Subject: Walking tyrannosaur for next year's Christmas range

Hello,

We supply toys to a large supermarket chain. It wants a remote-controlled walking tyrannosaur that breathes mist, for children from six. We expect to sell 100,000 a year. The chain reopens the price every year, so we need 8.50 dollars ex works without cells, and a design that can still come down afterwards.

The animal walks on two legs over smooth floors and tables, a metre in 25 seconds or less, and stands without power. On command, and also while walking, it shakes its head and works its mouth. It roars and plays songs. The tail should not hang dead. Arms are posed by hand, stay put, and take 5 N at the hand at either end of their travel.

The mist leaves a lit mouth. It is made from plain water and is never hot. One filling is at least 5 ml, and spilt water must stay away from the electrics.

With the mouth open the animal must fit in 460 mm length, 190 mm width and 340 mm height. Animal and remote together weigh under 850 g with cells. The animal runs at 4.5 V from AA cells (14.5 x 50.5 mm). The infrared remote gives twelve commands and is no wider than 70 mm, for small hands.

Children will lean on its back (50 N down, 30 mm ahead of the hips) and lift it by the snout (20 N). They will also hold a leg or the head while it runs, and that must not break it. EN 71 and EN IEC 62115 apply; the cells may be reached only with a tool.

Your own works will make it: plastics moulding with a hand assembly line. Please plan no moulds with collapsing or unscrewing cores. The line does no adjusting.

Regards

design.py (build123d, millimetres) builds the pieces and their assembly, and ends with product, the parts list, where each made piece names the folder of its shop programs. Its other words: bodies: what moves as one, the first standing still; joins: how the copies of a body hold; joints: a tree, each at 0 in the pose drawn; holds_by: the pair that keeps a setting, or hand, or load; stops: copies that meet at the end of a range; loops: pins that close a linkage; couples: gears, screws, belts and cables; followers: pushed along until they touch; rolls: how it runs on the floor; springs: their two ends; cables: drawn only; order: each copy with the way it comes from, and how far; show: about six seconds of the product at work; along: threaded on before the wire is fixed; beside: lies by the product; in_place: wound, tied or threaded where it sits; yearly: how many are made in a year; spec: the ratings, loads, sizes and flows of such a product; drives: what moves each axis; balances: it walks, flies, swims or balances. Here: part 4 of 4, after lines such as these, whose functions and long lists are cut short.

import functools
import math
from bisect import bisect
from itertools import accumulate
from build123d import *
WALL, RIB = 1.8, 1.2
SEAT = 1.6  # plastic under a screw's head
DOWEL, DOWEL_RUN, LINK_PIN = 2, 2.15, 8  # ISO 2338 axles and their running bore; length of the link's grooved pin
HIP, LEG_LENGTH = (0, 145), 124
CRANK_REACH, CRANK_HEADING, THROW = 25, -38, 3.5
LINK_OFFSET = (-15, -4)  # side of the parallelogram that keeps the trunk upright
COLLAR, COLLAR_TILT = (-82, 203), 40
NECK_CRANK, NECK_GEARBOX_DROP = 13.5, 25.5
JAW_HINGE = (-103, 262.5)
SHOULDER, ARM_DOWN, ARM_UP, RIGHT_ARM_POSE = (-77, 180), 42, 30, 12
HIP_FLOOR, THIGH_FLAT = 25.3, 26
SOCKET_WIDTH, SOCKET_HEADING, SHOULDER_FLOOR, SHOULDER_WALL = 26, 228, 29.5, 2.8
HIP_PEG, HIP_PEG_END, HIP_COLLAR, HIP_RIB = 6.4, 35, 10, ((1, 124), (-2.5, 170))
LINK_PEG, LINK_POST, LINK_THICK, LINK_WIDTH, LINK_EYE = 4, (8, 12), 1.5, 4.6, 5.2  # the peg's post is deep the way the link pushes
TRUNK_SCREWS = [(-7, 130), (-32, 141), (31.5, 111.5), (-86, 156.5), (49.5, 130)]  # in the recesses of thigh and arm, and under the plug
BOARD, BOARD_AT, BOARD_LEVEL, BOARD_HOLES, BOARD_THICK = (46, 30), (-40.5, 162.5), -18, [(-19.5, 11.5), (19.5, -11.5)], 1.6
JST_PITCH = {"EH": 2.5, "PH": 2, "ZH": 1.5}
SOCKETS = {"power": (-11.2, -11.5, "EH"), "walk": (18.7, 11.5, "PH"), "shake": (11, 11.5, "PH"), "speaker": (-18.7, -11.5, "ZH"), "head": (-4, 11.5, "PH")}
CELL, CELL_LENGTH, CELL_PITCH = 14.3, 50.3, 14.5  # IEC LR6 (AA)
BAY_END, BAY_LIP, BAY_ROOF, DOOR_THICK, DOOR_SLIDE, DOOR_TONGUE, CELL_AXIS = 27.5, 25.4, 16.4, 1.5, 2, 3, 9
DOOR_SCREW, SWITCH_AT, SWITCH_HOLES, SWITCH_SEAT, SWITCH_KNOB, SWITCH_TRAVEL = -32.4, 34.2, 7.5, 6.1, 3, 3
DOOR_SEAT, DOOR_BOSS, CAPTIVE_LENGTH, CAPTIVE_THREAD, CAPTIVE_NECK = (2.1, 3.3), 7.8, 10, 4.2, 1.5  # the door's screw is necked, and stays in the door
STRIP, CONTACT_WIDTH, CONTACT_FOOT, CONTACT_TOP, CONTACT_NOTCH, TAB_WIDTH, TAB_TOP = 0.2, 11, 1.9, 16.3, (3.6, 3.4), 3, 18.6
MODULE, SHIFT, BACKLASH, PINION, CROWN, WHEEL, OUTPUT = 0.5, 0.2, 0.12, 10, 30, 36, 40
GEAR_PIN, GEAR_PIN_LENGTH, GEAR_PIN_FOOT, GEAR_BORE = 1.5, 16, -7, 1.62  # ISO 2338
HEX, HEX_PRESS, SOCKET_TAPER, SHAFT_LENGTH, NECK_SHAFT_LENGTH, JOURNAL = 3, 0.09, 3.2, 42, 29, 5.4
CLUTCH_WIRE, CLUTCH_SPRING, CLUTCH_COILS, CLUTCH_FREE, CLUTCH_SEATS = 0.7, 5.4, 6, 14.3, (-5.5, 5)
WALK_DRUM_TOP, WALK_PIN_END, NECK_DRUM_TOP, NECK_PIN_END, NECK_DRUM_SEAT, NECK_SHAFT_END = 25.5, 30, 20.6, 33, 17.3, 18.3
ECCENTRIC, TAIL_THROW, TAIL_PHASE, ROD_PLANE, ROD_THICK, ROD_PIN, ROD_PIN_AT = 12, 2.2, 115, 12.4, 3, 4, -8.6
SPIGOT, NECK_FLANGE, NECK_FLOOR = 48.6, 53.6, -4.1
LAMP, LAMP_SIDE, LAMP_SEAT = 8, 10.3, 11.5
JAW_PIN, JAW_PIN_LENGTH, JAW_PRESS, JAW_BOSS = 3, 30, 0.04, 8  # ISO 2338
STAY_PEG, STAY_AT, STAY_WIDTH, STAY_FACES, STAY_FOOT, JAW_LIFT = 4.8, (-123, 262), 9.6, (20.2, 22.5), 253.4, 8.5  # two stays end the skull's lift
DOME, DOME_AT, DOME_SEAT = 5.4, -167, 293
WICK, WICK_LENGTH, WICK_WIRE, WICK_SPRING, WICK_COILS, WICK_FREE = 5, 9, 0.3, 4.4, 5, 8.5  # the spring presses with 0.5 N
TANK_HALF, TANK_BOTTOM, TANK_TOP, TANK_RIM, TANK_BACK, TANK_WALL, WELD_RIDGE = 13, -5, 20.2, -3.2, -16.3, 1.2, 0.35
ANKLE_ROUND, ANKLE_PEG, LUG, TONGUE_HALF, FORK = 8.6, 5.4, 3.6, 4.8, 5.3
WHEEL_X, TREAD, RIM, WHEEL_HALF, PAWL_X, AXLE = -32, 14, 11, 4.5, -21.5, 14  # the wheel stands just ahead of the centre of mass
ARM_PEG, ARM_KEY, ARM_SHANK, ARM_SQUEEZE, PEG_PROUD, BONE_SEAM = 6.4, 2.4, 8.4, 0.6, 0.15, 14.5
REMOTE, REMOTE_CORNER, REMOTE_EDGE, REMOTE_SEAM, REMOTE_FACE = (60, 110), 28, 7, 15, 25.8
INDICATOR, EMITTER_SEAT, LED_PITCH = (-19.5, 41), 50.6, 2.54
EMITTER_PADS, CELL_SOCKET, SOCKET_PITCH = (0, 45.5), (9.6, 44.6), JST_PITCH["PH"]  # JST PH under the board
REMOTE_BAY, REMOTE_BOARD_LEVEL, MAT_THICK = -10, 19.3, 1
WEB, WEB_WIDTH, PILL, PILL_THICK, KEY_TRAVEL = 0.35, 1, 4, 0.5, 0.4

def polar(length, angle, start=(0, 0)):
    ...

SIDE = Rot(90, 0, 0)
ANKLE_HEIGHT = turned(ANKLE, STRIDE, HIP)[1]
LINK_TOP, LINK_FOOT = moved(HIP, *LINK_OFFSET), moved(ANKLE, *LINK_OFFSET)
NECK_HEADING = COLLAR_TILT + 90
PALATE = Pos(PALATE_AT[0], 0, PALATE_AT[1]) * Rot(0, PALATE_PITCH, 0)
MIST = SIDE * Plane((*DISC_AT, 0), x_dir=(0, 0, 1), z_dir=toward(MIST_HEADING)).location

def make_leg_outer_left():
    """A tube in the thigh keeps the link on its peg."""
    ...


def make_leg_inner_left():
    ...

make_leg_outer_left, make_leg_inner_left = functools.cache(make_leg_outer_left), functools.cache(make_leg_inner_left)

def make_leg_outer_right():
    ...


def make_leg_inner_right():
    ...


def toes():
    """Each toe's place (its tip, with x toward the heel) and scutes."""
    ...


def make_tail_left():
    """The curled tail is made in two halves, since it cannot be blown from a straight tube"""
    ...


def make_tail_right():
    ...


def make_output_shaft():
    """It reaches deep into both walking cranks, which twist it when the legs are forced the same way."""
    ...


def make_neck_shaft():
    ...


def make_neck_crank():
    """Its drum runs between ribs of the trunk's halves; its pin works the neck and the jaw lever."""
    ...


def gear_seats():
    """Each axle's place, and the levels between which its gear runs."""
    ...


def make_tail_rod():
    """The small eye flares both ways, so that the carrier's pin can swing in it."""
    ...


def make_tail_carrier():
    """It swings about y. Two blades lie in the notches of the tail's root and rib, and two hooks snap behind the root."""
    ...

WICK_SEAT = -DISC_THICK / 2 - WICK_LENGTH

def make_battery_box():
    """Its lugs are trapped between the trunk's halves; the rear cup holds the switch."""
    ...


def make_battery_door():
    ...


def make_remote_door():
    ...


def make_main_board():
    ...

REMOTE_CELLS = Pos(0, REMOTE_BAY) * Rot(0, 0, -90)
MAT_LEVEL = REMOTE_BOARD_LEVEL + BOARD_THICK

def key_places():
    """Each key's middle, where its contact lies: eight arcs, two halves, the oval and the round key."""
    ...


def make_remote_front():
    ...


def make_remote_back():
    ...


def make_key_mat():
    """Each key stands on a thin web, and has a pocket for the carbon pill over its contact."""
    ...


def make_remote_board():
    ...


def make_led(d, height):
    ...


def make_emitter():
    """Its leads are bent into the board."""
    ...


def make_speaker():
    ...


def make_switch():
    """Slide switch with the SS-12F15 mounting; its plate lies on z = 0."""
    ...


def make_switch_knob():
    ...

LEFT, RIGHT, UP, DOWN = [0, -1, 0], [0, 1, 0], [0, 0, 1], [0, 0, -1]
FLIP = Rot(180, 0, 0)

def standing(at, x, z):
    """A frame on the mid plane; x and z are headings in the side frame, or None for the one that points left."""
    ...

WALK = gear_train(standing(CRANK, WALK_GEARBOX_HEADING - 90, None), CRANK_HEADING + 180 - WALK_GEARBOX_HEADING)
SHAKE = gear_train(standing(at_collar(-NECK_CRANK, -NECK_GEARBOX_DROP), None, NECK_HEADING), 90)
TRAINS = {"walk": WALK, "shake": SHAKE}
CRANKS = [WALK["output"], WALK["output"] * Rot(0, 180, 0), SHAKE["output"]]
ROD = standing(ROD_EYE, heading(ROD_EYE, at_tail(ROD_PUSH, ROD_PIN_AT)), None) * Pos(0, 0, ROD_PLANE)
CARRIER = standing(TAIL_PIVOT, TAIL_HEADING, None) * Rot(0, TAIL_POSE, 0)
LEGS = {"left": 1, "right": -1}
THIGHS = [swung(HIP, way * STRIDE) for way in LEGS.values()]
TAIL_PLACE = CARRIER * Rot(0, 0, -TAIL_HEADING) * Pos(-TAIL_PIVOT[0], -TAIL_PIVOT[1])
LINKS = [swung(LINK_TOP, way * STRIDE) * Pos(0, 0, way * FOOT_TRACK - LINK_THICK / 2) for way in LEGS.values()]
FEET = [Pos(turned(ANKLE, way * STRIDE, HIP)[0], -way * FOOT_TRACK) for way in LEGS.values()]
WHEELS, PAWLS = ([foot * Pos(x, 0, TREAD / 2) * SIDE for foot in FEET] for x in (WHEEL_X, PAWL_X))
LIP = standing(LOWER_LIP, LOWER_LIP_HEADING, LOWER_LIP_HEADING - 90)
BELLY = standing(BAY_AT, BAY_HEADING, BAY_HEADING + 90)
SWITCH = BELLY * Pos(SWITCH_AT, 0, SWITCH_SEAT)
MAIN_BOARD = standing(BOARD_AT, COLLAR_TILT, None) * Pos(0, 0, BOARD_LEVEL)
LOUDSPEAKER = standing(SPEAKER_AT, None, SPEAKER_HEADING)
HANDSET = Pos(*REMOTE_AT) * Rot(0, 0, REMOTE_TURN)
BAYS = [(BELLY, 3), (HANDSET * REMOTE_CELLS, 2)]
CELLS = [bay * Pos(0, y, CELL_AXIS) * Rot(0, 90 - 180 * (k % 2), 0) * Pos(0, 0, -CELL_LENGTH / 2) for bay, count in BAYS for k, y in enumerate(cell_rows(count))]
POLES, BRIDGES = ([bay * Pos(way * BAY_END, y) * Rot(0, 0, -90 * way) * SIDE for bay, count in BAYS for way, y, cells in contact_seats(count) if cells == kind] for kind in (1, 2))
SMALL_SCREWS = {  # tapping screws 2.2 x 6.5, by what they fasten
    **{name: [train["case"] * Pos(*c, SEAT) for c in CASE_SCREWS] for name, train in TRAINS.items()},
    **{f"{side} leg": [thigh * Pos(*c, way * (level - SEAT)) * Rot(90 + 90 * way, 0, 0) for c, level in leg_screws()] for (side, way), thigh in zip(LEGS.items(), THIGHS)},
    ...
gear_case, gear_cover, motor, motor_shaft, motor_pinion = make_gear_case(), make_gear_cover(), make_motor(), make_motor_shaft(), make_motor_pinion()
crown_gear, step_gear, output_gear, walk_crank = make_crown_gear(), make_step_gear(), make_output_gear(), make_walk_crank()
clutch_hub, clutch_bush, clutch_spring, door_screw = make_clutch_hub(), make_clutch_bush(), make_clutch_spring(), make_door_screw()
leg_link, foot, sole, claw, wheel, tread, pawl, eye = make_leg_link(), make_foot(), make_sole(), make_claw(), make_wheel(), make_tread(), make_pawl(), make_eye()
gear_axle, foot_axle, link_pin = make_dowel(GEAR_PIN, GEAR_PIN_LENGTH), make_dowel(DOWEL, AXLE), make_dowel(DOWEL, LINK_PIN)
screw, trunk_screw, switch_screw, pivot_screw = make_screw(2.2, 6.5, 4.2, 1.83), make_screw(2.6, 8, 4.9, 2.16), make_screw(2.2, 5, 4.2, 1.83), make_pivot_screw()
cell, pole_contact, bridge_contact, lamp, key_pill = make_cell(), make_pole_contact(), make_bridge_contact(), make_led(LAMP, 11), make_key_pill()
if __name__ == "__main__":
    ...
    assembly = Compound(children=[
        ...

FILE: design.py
        THIGHS[0] * make_leg_inner_left(),  # Leg inner left-1
        THIGHS[0] * make_leg_outer_left(),  # Leg outer left-1
        THIGHS[1] * make_leg_inner_right(),  # Leg inner right-1
        THIGHS[1] * make_leg_outer_right(),  # Leg outer right-1
        *[place * leg_link for place in LINKS],  # Leg link
        *[place * Pos(LINK_OFFSET[0], TONGUE_HALF - 0.3, ANKLE_HEIGHT + LINK_OFFSET[1]) * SIDE * link_pin for place in FEET],  # Link pin
        *[place * foot for place in FEET],  # Foot
        *[place * sole for place in FEET],  # Sole
        *[place * tip * claw for place in FEET for tip, _ in toes()],  # Claw
        *[place * wheel for place in WHEELS],  # Wheel
        *[place * tread for place in WHEELS],  # Tread
        *[place * pawl for place in PAWLS],  # Pawl
        *[place * Pos(0, 0, -AXLE / 2) * foot_axle for place in WHEELS + PAWLS],  # Foot axle
        CARRIER * make_tail_carrier(),  # Tail carrier-1
        TAIL_PLACE * make_tail_right(),  # Tail right-1
        TAIL_PLACE * make_tail_left(),  # Tail left-1
        ROD * make_tail_rod(),  # Tail rod-1
        *[train["case"] * gear_case for train in TRAINS.values()],  # Gear case
        *[train["case"] * gear_cover for train in TRAINS.values()],  # Gear cover
        *[train["case"] * Pos(*c, GEAR_PIN_FOOT) * gear_axle for train in TRAINS.values() for c, _, _ in gear_seats()],  # Gear axle
        *[train["motor"] * motor for train in TRAINS.values()],  # Motor
        *[train["motor"] * motor_shaft for train in TRAINS.values()],  # Motor shaft
        *[train["pinion"] * motor_pinion for train in TRAINS.values()],  # Motor pinion
        *[train["crown"] * crown_gear for train in TRAINS.values()],  # Crown gear
        *[train[stage] * step_gear for train in TRAINS.values() for stage in ("second", "third")],  # Step gear
        *[train["output"] * output_gear for train in TRAINS.values()],  # Output gear
        *[train["output"] * clutch_hub for train in TRAINS.values()],  # Clutch hub
        *[train["output"] * clutch_bush for train in TRAINS.values()],  # Clutch bush
        *[train["output"] * Pos(0, 0, CLUTCH_SEATS[0]) * clutch_spring for train in TRAINS.values()],  # Clutch spring
        WALK["output"] * make_output_shaft(),  # Output shaft-1
        SHAKE["output"] * Pos(0, 0, NECK_SHAFT_END - NECK_SHAFT_LENGTH / 2) * make_neck_shaft(),  # Neck shaft-1
        *[place * walk_crank for place in CRANKS[:2]],  # Walk crank
        CRANKS[2] * make_neck_crank(),  # Neck crank-1
        BELLY * make_battery_box(),  # Battery box-1
        BELLY * make_battery_door(),  # Battery door-1
        SWITCH * make_switch(),  # Switch-1
        SWITCH * Pos(0, -SWITCH_TRAVEL / 2) * make_switch_knob(),  # Switch knob-1
        MAIN_BOARD * make_main_board(),  # Main board-1
        LOUDSPEAKER * make_speaker(),  # Speaker-1
        *[place * cell for place in CELLS],  # Cell
        *[place * pole_contact for place in POLES],  # Pole contact
        *[place * bridge_contact for place in BRIDGES],  # Bridge contact
        HANDSET * make_remote_back(),  # Remote back-1
        HANDSET * make_remote_front(),  # Remote front-1
        HANDSET * REMOTE_CELLS * make_remote_door(),  # Remote door-1
        HANDSET * Pos(0, 0, REMOTE_BOARD_LEVEL) * make_remote_board(),  # Remote board-1
        HANDSET * Pos(0, 0, MAT_LEVEL) * make_key_mat(),  # Key mat-1
        *[HANDSET * Pos(*c, MAT_LEVEL + KEY_TRAVEL) * key_pill for c in key_places()],  # Key pill
        HANDSET * Pos(0, EMITTER_SEAT, REMOTE_SEAM) * Rot(-90, 0, 0) * make_emitter(),  # Emitter-1
        HANDSET * Pos(*INDICATOR, MAT_LEVEL) * Rot(0, 0, 45) * make_led(3, 5.16),  # Indicator-1
        *[place * screw for places in SMALL_SCREWS.values() for place in places],  # Screw
        *[SIDE * Pos(*c, SEAT) * trunk_screw for c in TRUNK_SCREWS],  # Trunk screw
        *[SIDE * Pos(*at, way * level) * Rot(90 - 90 * way * out, 0, 0) * pivot_screw for at, level, out in ((HIP, HIP_PEG_END, 1), (SHOULDER, SHOULDER_FLOOR - SHOULDER_WALL - PEG_PROUD, -1)) for way in (1, -1)],  # Pivot screw
        *[SWITCH * Pos(0, way * SWITCH_HOLES, 0.5) * switch_screw for way in (1, -1)],  # Switch screw
        *[bay * Pos(DOOR_SCREW, 0, DOOR_SEAT[0]) * FLIP * door_screw for bay, _ in BAYS],  # Door screw
    ])


# ---------------------------------------------------------------- product

def spot(place, *at):
    return [round(v, 3) for v in (place * Pos(*at)).position]


def pointing(place, *way):
    return [round(v, 5) for v in (place * Pos(*way)).position - place.position]


def hinge(name, on, moves, place, **more):
    """A hinge about the z axis of place."""
    return {"name": name, "type": "hinge", "on": on, "moves": moves, "at": spot(place, 0, 0, 0), "axis": pointing(place, 0, 0, 1), **more}


def copies(name, first, last):
    return [f"{name}-{k}" for k in range(first, last + 1)]


def screws(group):
    names = [name for name, places in SMALL_SCREWS.items() for _ in places]
    return [f"Screw-{k + 1}" for k, name in enumerate(names) if name == group]


def put(what, way=None, travel=40):
    return {"put": [what] if isinstance(what, str) else what, **({"from": way, "travel": travel} if way else {})}


def gearbox_steps(name, n):
    train = TRAINS[name]
    above, under = pointing(train["case"], 0, 0, 1), pointing(train["case"], 0, 0, -1)
    stack = [copies("Gear axle", 3 * n - 2, 3 * n), f"@{name} shaft", f"Crown gear-{n}", f"Step gear-{2 * n - 1}", f"Step gear-{2 * n}", f"@{name} motor",
             f"Clutch spring-{n}", f"Output gear-{n}", f"Clutch hub-{n}", f"Gear cover-{n}", screws(name)]
    return [{"group": f"{name} motor", "steps": [put([f"Motor-{n}", f"Motor shaft-{n}"]), put(f"Motor pinion-{n}", pointing(train["motor"], 0, 0, 1), 12)]},
            {"group": f"{name} shaft", "steps": [put(SHAFT_NAMES[n]), put(f"Clutch bush-{n}", under, 25)]},
            {"group": f"{name} gearbox", "steps": [put(f"Gear case-{n}"), *(put(piece, above) for piece in stack), put(CRANK_NAMES[n], pointing(CRANKS[n], 0, 0, 1))]}]


def foot_steps(side, n):
    return [{"group": f"{side} wheel", "steps": [put(f"Wheel-{n}"), put(f"Tread-{n}", RIGHT, 12), put(f"Foot axle-{n}", LEFT, 20)]},
            {"group": f"{side} pawl", "steps": [put(f"Pawl-{n}"), put(f"Foot axle-{n + 2}", LEFT, 20)]},
            {"group": f"{side} foot", "steps": [put(f"Sole-{n}"), put(f"@{side} wheel", UP), put(f"@{side} pawl", UP), put(copies("Claw", 3 * n - 2, 3 * n), UP), put(f"Foot-{n}", UP), put(screws(f"{side} foot"), DOWN),
                                               put(f"Leg link-{n}", [0.85, 0, 1], 30), put(f"Link pin-{n}", RIGHT, 12)]}]


def leg_steps(side, n):
    out, inward = [(LEFT, RIGHT), (RIGHT, LEFT)][n - 1]
    return [put(f"Leg inner {side}-1", out), put(f"Pivot screw-{n}", out), put(f"@{side} foot", out, 60), put(f"Leg outer {side}-1", out), put(screws(f"{side} leg"), inward, 120)]


def door_steps(bay, name, cells, screw):
    out = pointing(bay, 0, 0, -1)
    return [*(put(cell, out, 25) for cell in cells), {"put": [name], "path": [pointing(bay, -DOOR_SLIDE, 0, 0), pointing(bay, 0, 0, -15)]}, put(screw, out, 15)]


def cable(colour, d, *stops):
    """stops: (body, place, point, point, ...). The cable runs smoothly through the points."""
    points = [(body, Vector(spot(place, *at))) for body, place, *ats in stops for at in ats]
    ways = [(points[min(k + 1, len(points) - 1)][1] - p).normalized() + (p - points[max(k - 1, 0)][1]).normalized() if 0 < k < len(points) - 1 else (points[1][1] - p if k == 0 else p - points[-2][1])
            for k, (_, p) in enumerate(points)]
    return {"d": d, "finish": f"{colour} plastic", "through": [[body, list(p), [round(v, 3) for v in way.normalized()]] for (body, p), way in zip(points, ways)]}


def plugged(socket, pin=0.0):
    """The start of a cable, in a socket of the main board; pin counts from the socket's middle."""
    x, y, series = SOCKETS[socket]
    return "trunk", MAIN_BOARD, *((x + JST_PITCH[series] * pin, y, z) for z in (BOARD_THICK, BOARD_THICK + 6))


def up_the_neck(pin, along, side):
    """From the head's socket past the neck gearbox and through the neck's floor, with slack for its swing."""
    x, y, _ = SOCKETS["head"]
    return [plugged("head", pin), ("trunk", MAIN_BOARD, (x + 1.7 * pin, y + 4, BOARD_THICK + 9)),
            ("trunk", NECK_AXIS, (-14.5, 2 + 0.9 * pin, -36), (-16, 2.5 + 0.9 * pin, -24), (-13, along - 2, -13), (side - 1.5, along, -9.5)), ("neck", NECK_AXIS, (side, along, -3), (side, along, 8))]


def moulded(name, material, finish, **more):
    return {name: {"folder": name.lower().replace(" ", "_"), "material": material, "finish": finish, **more}}


HIDE, OLIVE, OCHRE, IVORY, SCARLET, WHITE, BLACK = (f"{colour} plastic" for colour in ("#8a9430", "#59602a", "#b08f32", "#eadfc8", "#d8302a", "#f0efe8", "#17171a"))
MOTOR = {"bought": "130-size DC motor 4.5 V 1.8 W, knurled shaft", "finish": "zinc steel", "material": "steel"}
SLIDE_SWITCH = {"bought": "slide switch 1P2T 6 V 2 A, holes 15 apart"}
MADE = [
    ("ABS", HIDE, ["Trunk right", "Trunk left", "Neck right", "Neck left", "Skull", "Leg inner left", "Leg outer left", "Leg inner right", "Leg outer right", "Foot", "Sole",
                   "Battery box", "Battery door"]), ("acetal (POM)", HIDE, ["Tail carrier"]), ("structural steel S355", "blackened steel", ["Leg link"]),
    ("ABS", WHITE, ["Gear case", "Gear cover", "Arm bone left", "Arm bone right"]), ("ABS", OLIVE, ["Outlet", "Jaw lever", "Tank", "Tank lid"]), ("ABS", BLACK, ["Claw", "Eye"]),
    ("ABS", OCHRE, ["Remote back", "Remote front", "Remote door"]), ("acetal (POM)", WHITE, ["Crown gear", "Output gear", "Clutch hub", "Clutch bush", "Walk crank", "Neck crank", "Step gear", "Motor pinion", "Tail rod", "Wheel", "Pawl"]),
    ("PVC", IVORY, ["Upper teeth", "Lower teeth"]), ("PVC", SCARLET, ["Tongue"]), ("PVC", HIDE, ["Tail right", "Tail left"]), ("TPE", HIDE, ["Arm left", "Arm right", "Flank plug"]), ("rubber NR", "black rubber", ["Tread"]),
    ("silicone", WHITE, ["Disc seal", "Disc cushion"]), ("silicone", HIDE, ["Filler plug"]), ("silicone", SCARLET, ["Key mat"]), ("steel C45", "nickel", ["Output shaft", "Neck shaft"]),
    ("spring steel", "steel", ["Clutch spring"]), ("stainless steel 304", "stainless steel", ["Wick spring"]), ("FR4", "green plastic", ["Main board", "Remote board"])]
BELLY_CONTACTS, REMOTE_CONTACTS = copies("Pole contact", 1, 2) + copies("Bridge contact", 1, 2), copies("Pole contact", 3, 4) + ["Bridge contact-3"]
CRANK_NAMES, PILLS = ["Walk crank-1", "Walk crank-2", "Neck crank-1"], copies("Key pill", 1, len(key_places()))
SHAFT_NAMES = ["Output shaft-1", "Output shaft-1", "Neck shaft-1"]  # the shaft of each crank
NECK_AXIS = standing(COLLAR, None, NECK_HEADING)
POLARITY = [("red", 1), ("black", -1)]
SIDES = [(side, way, n) for n, (side, way) in enumerate(LEGS.items(), 1)]
BOXES = [(name, train, n) for n, (name, train) in enumerate(TRAINS.items(), 1)]

product = {
    "name": "Remote-controlled walking tyrannosaur with mist",
    "yearly": 100000,
    "pieces": {
        **{name: entry for material, finish, names in MADE for piece in names for name, entry in moulded(piece, material, finish).items()},
        **moulded("Pole contact", "stainless spring steel 301", "nickel", flexible=True), **moulded("Bridge contact", "stainless spring steel 301", "nickel", flexible=True),
        "Motor": {**MOTOR, "grams": 16}, "Motor shaft": {**MOTOR, "grams": 1},
        "Switch": {**SLIDE_SWITCH, "finish": "zinc steel", "material": "steel", "grams": 0.9}, "Switch knob": {**SLIDE_SWITCH, "finish": BLACK, "material": "PA6", "grams": 0.2},
        "Speaker": {"bought": "speaker 29 mm 8 ohm 0.5 W", "finish": BLACK, "material": "ABS", "grams": 6},
        "Receiver": {"bought": "infrared receiver 38 kHz 3.3 V 1 mA, dark dome", "finish": BLACK, "material": "epoxy", "grams": 0.4},
        "Mist disc": {"bought": "piezo mesh disc 16 mm 110 kHz 1.5 W with leads", "finish": "stainless steel", "material": "stainless steel 304", "grams": 0.7},
        "Wick": {"bought": f"cotton wick {WICK} x {WICK_LENGTH}", "finish": "white felt", "material": "felt", "grams": 0.1},
        "Lamp": {"bought": "red LED 8 mm 2 V 20 mA, clear", "finish": "clear", "material": "epoxy", "grams": 0.7},
        "Emitter": {"bought": "infrared LED 5 mm 940 nm 1.3 V 100 mA, leads bent", "finish": "clear", "material": "epoxy", "grams": 0.3},
        "Indicator": {"bought": "LED 3", "finish": "clear"}, "Cell": {"bought": "CELL AA", "grams": 23},
        "Gear axle": {"bought": f"ISO2338 {GEAR_PIN}x{GEAR_PIN_LENGTH}"}, "Foot axle": {"bought": f"ISO2338 {DOWEL}x{AXLE}"}, "Jaw pin": {"bought": f"ISO2338 {JAW_PIN}x{JAW_PIN_LENGTH}"},
        "Link pin": {"bought": f"half-length grooved pin ISO 8745 {DOWEL} x {LINK_PIN}", "finish": "zinc steel", "material": "steel", "grams": 0.2},
        "Key pill": {"bought": f"carbon contact pill {PILL} x {PILL_THICK}", "finish": "black rubber", "material": "silicone", "grams": 0.01},
        "Screw": {"bought": "TAPPING 2.2x6.5"}, "Trunk screw": {"bought": "TAPPING 2.6x8"}, "Switch screw": {"bought": "TAPPING 2.2x5"},
        "Door screw": {"bought": f"captive tapping screw 2.2 x {CAPTIVE_LENGTH}, necked", "finish": "zinc steel", "material": "steel", "grams": 0.3,
                       "threads": [{"male": True, "d": 2.2, "pitch": -0.8, "from": [0, 0, CAPTIVE_THREAD - CAPTIVE_LENGTH], "to": [0, 0, -CAPTIVE_LENGTH]}]},
        "Pivot screw": {"bought": "washer-head tapping screw 2.6 x 8", "finish": "zinc steel", "material": "steel", "grams": 0.7,
                      "threads": [{"male": True, "d": 2.6, "pitch": -1.17, "from": [0, 0, 0], "to": [0, 0, -8]}]}},
    "bodies": {
        "trunk": ["Trunk right-1"],
        "neck": ["Neck right-1", "Neck left-1", "Lower teeth-1", "Tongue-1"],
        "skull": ["Skull-1", "Jaw lever-1", "Jaw pin-1", "Eye-1", "Eye-2", "Upper teeth-1", "Receiver-1", "Tank-1", "Tank lid-1", "Wick spring-1", "Wick-1", "Disc seal-1", "Mist disc-1", "Disc cushion-1",
                  "Outlet-1", "Lamp-1", "Lamp-2", "Filler plug-1", *screws("mist"), *screws("tank")],
        "tail": ["Tail carrier-1", "Tail right-1", "Tail left-1"], "tail rod": ["Tail rod-1"], "switch knob": ["Switch knob-1"],
        **{body: names for name, _, n in BOXES for body, names in {  # the output gear turns with its hub until the clutch clicks over
            f"{name} crank": [f"Clutch hub-{n}", f"Clutch bush-{n}", f"Clutch spring-{n}", f"Output gear-{n}", SHAFT_NAMES[n], *CRANK_NAMES[2 * n - 2:n + 1]],
            f"{name} third gear": [f"Step gear-{2 * n}"], f"{name} second gear": [f"Step gear-{2 * n - 1}"], f"{name} crown gear": [f"Crown gear-{n}"], f"{name} rotor": [f"Motor shaft-{n}", f"Motor pinion-{n}"]}.items()},
        **{body: names for side, _, n in SIDES for body, names in {
            f"{side} arm": [f"Arm {side}-1", f"Arm bone {side}-1", f"Pivot screw-{n + 2}"], f"{side} leg": [f"Leg inner {side}-1", f"Leg outer {side}-1", *screws(f"{side} leg")], f"{side} link": [f"Leg link-{n}"],
            f"{side} foot": [f"Foot-{n}", f"Sole-{n}", *copies("Claw", 3 * n - 2, 3 * n), f"Foot axle-{n}", f"Foot axle-{n + 2}", f"Link pin-{n}", *screws(f"{side} foot")],
            f"{side} wheel": [f"Wheel-{n}", f"Tread-{n}"], f"{side} pawl": [f"Pawl-{n}"]}.items()}},
    "joins": [
        ["Flank plug-1", "Trunk left-1", "press"], ["Neck left-1", "Neck right-1", "glue"], ["Lower teeth-1", "Neck left-1", "glue"], ["Tongue-1", "Lower teeth-1", "glue"],
        ["Jaw lever-1", "Skull-1", "glue"], ["Jaw pin-1", "Jaw lever-1", "press"], ["Upper teeth-1", "Skull-1", "glue"], ["Receiver-1", "Skull-1", "glue"], ["Tank lid-1", "Tank-1", "weld"], ["Tank-1", "Skull-1", "glue"],
        ["Filler plug-1", "Tank-1", "press"], ["Tail left-1", "Tail right-1", "glue"], *([f"Tail {side}-1", "Tail carrier-1", "snap"] for side in LEGS),
        ["Indicator-1", "Remote board-1", "solder"], ["Emitter-1", "Remote board-1", "solder"],
        *(join for n in (1, 2) for join in (
            [f"Eye-{n}", "Skull-1", "glue"], [f"Lamp-{n}", "Outlet-1", "glue"], [f"Motor pinion-{n}", f"Motor shaft-{n}", "press"], [f"Clutch hub-{n}", SHAFT_NAMES[n], "press"],
            [f"Clutch bush-{n}", SHAFT_NAMES[n], "press"], [f"Link pin-{n}", f"Foot-{n}", "press"], [f"Tread-{n}", f"Wheel-{n}", "press"])),
        ["Speaker-1", "Trunk right-1", "glue"], *([f"Arm {side}-1", f"Arm bone {side}-1", "overmould"] for side in LEGS),
        *([name, "Battery box-1", "press"] for name in BELLY_CONTACTS), *([name, "Remote back-1", "press"] for name in REMOTE_CONTACTS),
        *([crank, shaft, "press"] for crank, shaft in zip(CRANK_NAMES, SHAFT_NAMES)), *([name, "Key mat-1", "glue"] for name in PILLS)],  # the pills with silicone adhesive
    "joints": [
        *(joint for name, train, _ in BOXES for joint in (
            hinge(name, "trunk", f"{name} crank", train["case"]), hinge(f"{name} rotor", "trunk", f"{name} rotor", train["motor"]),
            *(hinge(f"{name} {stage} gear", "trunk", f"{name} {stage} gear", train[stage]) for stage in ("third", "second", "crown")))),
        *(joint for side, way, n in SIDES for joint in (
            hinge(f"{side} hip", "trunk", f"{side} leg", SIDE * Pos(*HIP, way * (THIGH_FLAT + HIP_PEG_END) / 2)),
            hinge(f"{side} link", "trunk", f"{side} link", LINKS[n - 1] * Pos(*LINK_TOP, LINK_THICK / 2)),
            hinge(f"{side} ankle", f"{side} leg", f"{side} foot", FEET[n - 1] * Pos(0, 0, ANKLE_HEIGHT) * SIDE),
            hinge(f"{side} wheel", f"{side} foot", f"{side} wheel", WHEELS[n - 1]), hinge(f"{side} pawl", f"{side} foot", f"{side} pawl", PAWLS[n - 1], range=[-12, 1]),
            hinge(f"{side} shoulder", "trunk", f"{side} arm", SIDE * Pos(*SHOULDER, way * SHOULDER_FLOOR), holds_by=[f"Arm {side}-1", f"Trunk {side}-1"],
                  range=[angle - RIGHT_ARM_POSE * (way < 0) for angle in (-ARM_UP, ARM_DOWN)]))),
        hinge("neck", "trunk", "neck", NECK_AXIS), hinge("jaw", "neck", "skull", SIDE * Pos(*JAW_HINGE), range=[-JAW_LIFT, 0.2]),
        hinge("tail", "trunk", "tail", CARRIER * Rot(-90, 0, 0)), hinge("tail rod", "walk crank", "tail rod", ROD),
        {"name": "power", "type": "slide", "on": "trunk", "moves": "switch knob", "at": spot(SWITCH, 0, 0, 0), "axis": pointing(SWITCH, 0, 1, 0), "range": [0, SWITCH_TRAVEL],
         "holds_by": ["Switch-1", "Switch knob-1"]}],
    "stops": [{"joint": "jaw", "at": -JAW_LIFT, "between": ["Skull-1", "Neck left-1"]}],
    "loops": [
        *(loop for side, way, n in SIDES for loop in (
            {"between": [f"{side} leg", "walk crank"], "type": "slot", "at": spot(CRANKS[n - 1], THROW, 0, THIGH_FLAT + 1.5), "axis": LEFT, "along": pointing(THIGHS[n - 1], *polar(1, CRANK_HEADING))},
            {"between": [f"{side} foot", f"{side} link"], "at": spot(LINKS[n - 1], *LINK_FOOT, LINK_THICK / 2), "axis": LEFT})),
        {"between": ["neck", "shake crank"], "type": "slot", "at": spot(CRANKS[2], THROW, 0, NECK_GEARBOX_DROP + NECK_FLOOR + WALL / 2), "axis": pointing(NECK_AXIS, 0, 0, 1), "along": pointing(NECK_AXIS, 0, 1, 0)},
        {"between": ["tail rod", "tail"], "type": "slot", "at": spot(CARRIER, 0, ROD_PIN_AT, ROD_PLANE), "axis": pointing(CARRIER, 0, 1, 0), "along": LEFT}],

    "couples": [couple for name, _, n in BOXES for couple in (
        {"follows": f"{name} third gear", "drive": name, "ratio": -OUTPUT / PINION, "between": [f"Step gear-{2 * n}", f"Output gear-{n}"]},
        {"follows": f"{name} second gear", "drive": f"{name} third gear", "ratio": -WHEEL / PINION, "between": [f"Step gear-{2 * n - 1}", f"Step gear-{2 * n}"]},
        {"follows": f"{name} crown gear", "drive": f"{name} second gear", "ratio": -WHEEL / PINION, "between": [f"Crown gear-{n}", f"Step gear-{2 * n - 1}"]},
        {"follows": f"{name} rotor", "drive": f"{name} crown gear", "ratio": -CROWN / PINION, "between": [f"Motor pinion-{n}", f"Crown gear-{n}"]})],
    "followers": [{"joint": "jaw", "between": ["Jaw lever-1", "Neck crank-1"], "toward": 1}, *({"joint": f"{side} pawl", "between": [f"Pawl-{n}", f"Wheel-{n}"], "toward": 1} for side, _, n in SIDES)],
    "springs": [*({"copy": f"Clutch spring-{n}", "from": [f"{name} crank", spot(train["case"], 0, 0, CLUTCH_SEATS[0])], "to": [f"{name} crank", spot(train["case"], 0, 0, CLUTCH_SEATS[1])]} for name, train, n in BOXES),
                {"copy": "Wick spring-1", "from": ["skull", spot(MIST, 0, 0, TANK_BACK + TANK_WALL)], "to": ["skull", spot(MIST, 0, 0, WICK_SEAT)]}],
    "rolls": {"along": [-1, 0, 0], "wheels": [[f"{side} wheel", f"Tread-{n}"] for side, _, n in SIDES]},
    # 1 mN m at 9000 rpm through 156 to 1, at 60% efficiency; the clutch sets the peak.
    "drives": [{"joint": name, "by": [f"Motor-{n}", f"Motor shaft-{n}"], "rated": 0.09, "peak": 0.14, "speed": 350} for name, _, n in BOXES],
    # 4.5 V, 2 A: three AA cells, slide switch, resettable fuse, polarity guard. It feeds both motors (0.4 A each, 0.6 A on the clutch; a transistor and a diode each, on J2 and J3),
    # the speaker's bridge amplifier (0.15 A, J4), and the mist disc's step-up stage (0.6 A) and the lamps (2 x 17 mA) on J5. The switch is the stop, and cuts everything.
    # 3.3 V, 30 mA: from a regulator, for the controller, the sound memory and the receiver (J5). 3 V, 0.1 A: two AA cells in the remote, with a fuse and a polarity guard of their own.
    "cables": [
        cable("red", 1.3, ("trunk", BELLY, (BAY_END, CELL_PITCH, TAB_TOP - 0.5), (BAY_END + 2.5, CELL_PITCH - 3, 19.5), (SWITCH_AT - 1, 5.5, 17.2), (SWITCH_AT, 3, SWITCH_SEAT + 7.5))),
        cable("red", 1.3, plugged("power", -0.5), ("trunk", SIDE, (-41, 142, -5), (-36, 135.5, -7)), ("trunk", BELLY, (-22, 10, 19.5), (0, 13, 19), (21, 12, 19), (28.5, 5, 19), (33, 1, 16.8), (SWITCH_AT, 0, SWITCH_SEAT + 7.5))),
        cable("black", 1.3, plugged("power", 0.5), ("trunk", SIDE, (-37, 148, -1), (-28, 147, 9)), ("trunk", BELLY, (-BAY_END, -CELL_PITCH, 25), (-BAY_END, -CELL_PITCH, TAB_TOP - 0.5))),
        *(cable(colour, 0.9, plugged("speaker", way / 2), ("trunk", LOUDSPEAKER, (2 * way - 3, 9, 12), (2 * way, 9, 7), (2 * way, 9, 3.4))) for colour, way in POLARITY),
        *(cable(colour, 1.3, plugged("walk", way / 2), ("trunk", SIDE, (-27, 187 + way, -4), (-12, 192 + way, -2 * way)), ("trunk", WALK["motor"], (7 * way - 2, 0, -35), (7 * way, 0, -27.5))) for colour, way in POLARITY),
        *(cable(colour, 1.3, plugged("shake", way / 2), ("trunk", SHAKE["motor"], (3 * way - 2, -17, -12), (6 * way, -14, -29), (7 * way, -6, -35), (7 * way, 0, -32), (7 * way, 0, -27.5))) for colour, way in POLARITY),
        *(cable(colour, 0.7, *up_the_neck(pole / 2 - 3.5, 5 + pole / 2, -3), ("neck", SIDE, (-95 + pole / 2, 228, -7), (-105, 241 + pole / 2, -8), (-114, 243, pole / 2 - 4)),
                ("skull", MIST, (0.8 * pole, -14.5, -1.5), (0.8 * pole, -11.5, 0.7), (0.8 * pole, -9.5, 0.7), (0.8 * pole, -7, 0.65))) for colour, pole in POLARITY),
        *(cable(colour, 0.7, *up_the_neck(pin - pole / 2, along + 0.4 * pole, 3.5 * way), ("neck", SIDE, *((x + 0.4 * pole, z, y * way) for x, z, y in ((-94, 229, 9), (-102, 244, 13), (-110, 252, 15.5)))),
                ("skull", MIST, *((x * way, 0.5 * pole, z) for x, z in ((16, -6), (14.6, -1.5), (12.3, 1), (12.2, 3.6))), (way * (LAMP_SIDE + pole * LED_PITCH / 2), 0, LAMP_SEAT - 3.5)))
          for pin, along, way in ((-1.5, 7, 1), (0.5, 8, -1)) for colour, pole in POLARITY),
        cable("grey", 1, *up_the_neck(3, 11, -2.5), ("neck", SIDE, (-92, 235, -6), (-100, 246, -13), (-109, 253, -17.5)),
              ("skull", SIDE, (-117, 263, -18), (-120.5, 268, -19), (-123.5, 272, -18.8), (-128, 276, -14), (-138, 282, -7), (-156, 281, -6), (-165, 281, -1.5), (DOME_AT, DOME_SEAT - 5.5, 0))),
        *(cable(colour, 0.9, ("trunk", HANDSET, (way * CELL_PITCH / 2, REMOTE_BAY + BAY_END + 0.3, TAB_TOP - 1.6), (way * CELL_PITCH / 2, 21.5, 16.5), (way * 8.5 - 1, 31, 11), (2 * way - 11, 36 - way, 7),
                              (way - 10, 43 - way, 6), (2, 45 - way, 5.5), *((CELL_SOCKET[0] + way * SOCKET_PITCH / 2, CELL_SOCKET[1], z) for z in (11, REMOTE_BOARD_LEVEL))))  # the loop lets it be plugged in with the case open
          for colour, way in POLARITY)],
    "balances": True,  # it walks, but by sliding its feet, and it stands without power
    "beside": ["Remote back-1"],
    "order": [
        *gearbox_steps("walk", 1), *gearbox_steps("shake", 2), *foot_steps("left", 1), *foot_steps("right", 2),
        {"group": "mist unit", "steps": [put("Tank-1"), *(put(piece, pointing(MIST, 0, 0, 1)) for piece in ("Tank lid-1", "Wick spring-1", "Wick-1", "Disc seal-1", "Mist disc-1", "Disc cushion-1", "Outlet-1",
                                                                                                      copies("Lamp", 1, 2))), put(screws("mist"), pointing(MIST, 0, 0, -1))]},
        {"group": "skull", "steps": [put("Skull-1"), put("Receiver-1", DOWN), put("Upper teeth-1", pointing(PALATE, 0, 0, -1)), put("Eye-1", LEFT, 10), put("Eye-2", RIGHT, 10), put("Jaw lever-1", DOWN),
                                     put("Jaw pin-1", LEFT), put("@mist unit", DOWN), put(screws("tank"), DOWN), put("Filler plug-1", UP, 15)]},
        {"group": "tongue", "steps": [put("Lower teeth-1"), put("Tongue-1", pointing(LIP, 0, 0, 1), 10)]},
        {"group": "battery box", "steps": [put("Battery box-1"), put(BELLY_CONTACTS, pointing(BELLY, 0, 0, -1), 22),
                                           put(["Switch-1", "Switch knob-1"], pointing(BELLY, 0, 0, 1), 25), put(copies("Switch screw", 1, 2), pointing(BELLY, 0, 0, 1), 25)]},
        *({"group": f"{side} arm", "steps": [put(f"Arm bone {side}-1"), {"put": [f"Arm {side}-1"], "in_place": "poured"}]} for side in LEGS),  # moulded over the bone
        {"group": "tail", "steps": [put("Tail right-1"), put("Tail left-1", pointing(CARRIER, 0, 0, 1), 25)]},
        {"group": "left flank", "steps": [put("Trunk left-1"), put("@left arm", LEFT, 20), put("Pivot screw-3", RIGHT)]},
        put("Trunk right-1"), put("@right arm", RIGHT, 20),
        *(put(piece, LEFT, 70) for piece in ("Pivot screw-4", "Main board-1", screws("board"), "Speaker-1", "@battery box", "@walk gearbox", "Tail carrier-1")),
        put("Tail rod-1", pointing(CARRIER, 0, 0, 1), 10),
        *(put(piece, LEFT, 70) for piece in ("Walk crank-1", "Neck right-1", "@shake gearbox", "@skull", "Neck left-1", "@left flank", copies("Trunk screw", 1, len(TRUNK_SCREWS)), "Flank plug-1")),
        {"put": ["@tongue"], "path": [pointing(LIP, 0, 0, 3.4), pointing(LIP, 45, 0, 0)]},
        *leg_steps("right", 2), *leg_steps("left", 1), put("@tail", pointing(CARRIER, 1, 0, 0), 30),
        *door_steps(BELLY, "Battery door-1", copies("Cell", 1, 3), "Door screw-1"),
        {"group": "remote board", "steps": [put("Remote board-1"), put("Indicator-1", UP, 10), put("Emitter-1", DOWN, 10)]},
        {"group": "keys", "steps": [put("Key mat-1"), put(PILLS, DOWN, 5)]},
        {"group": "remote back", "steps": [put("Remote back-1"), put(REMOTE_CONTACTS, DOWN, 22)]},  # its lead is soldered to the tabs here, and plugged into the board before the case is shut
        {"group": "remote", "steps": [put("Remote front-1"), put("@keys", DOWN), put("@remote board", DOWN), put("@remote back", DOWN), put(screws("remote"), DOWN),
                                      *door_steps(HANDSET * REMOTE_CELLS, "Remote door-1", copies("Cell", 4, 5), "Door screw-2")]},
        put("@remote", UP)],
    "show": [{"move": {"left shoulder": 20, "right shoulder": -30}, "seconds": 0.8}, {"move": {"walk": 1080, "roll": 180}, "seconds": 3, "steady": True},
             {"light": True, "move": {"shake": 720}, "seconds": 2.2, "steady": True}],
    "spec": {"volts": 4.5, "size": [None, None, 300], "grams": 760,  # estimated: 650 g for the animal and 110 g for the remote, with their cells
             "work": [{"drive": "walk", "by": "motor", "out": "left hip", "travel": 16, "newtons": 300, "rated": 90}, {"drive": "shake", "by": "motor", "out": "neck", "travel": 30, "newtons": 50, "rated": 90}],
             "loads": [{"on": "Trunk left-1", "newtons": 50, "way": DOWN, "at": [-30, -5, 217]}, {"on": "Skull-1", "newtons": 20, "way": UP, "at": [-190, 0, 275]}]},  # a child leans on its back, or lifts it by the snout
}
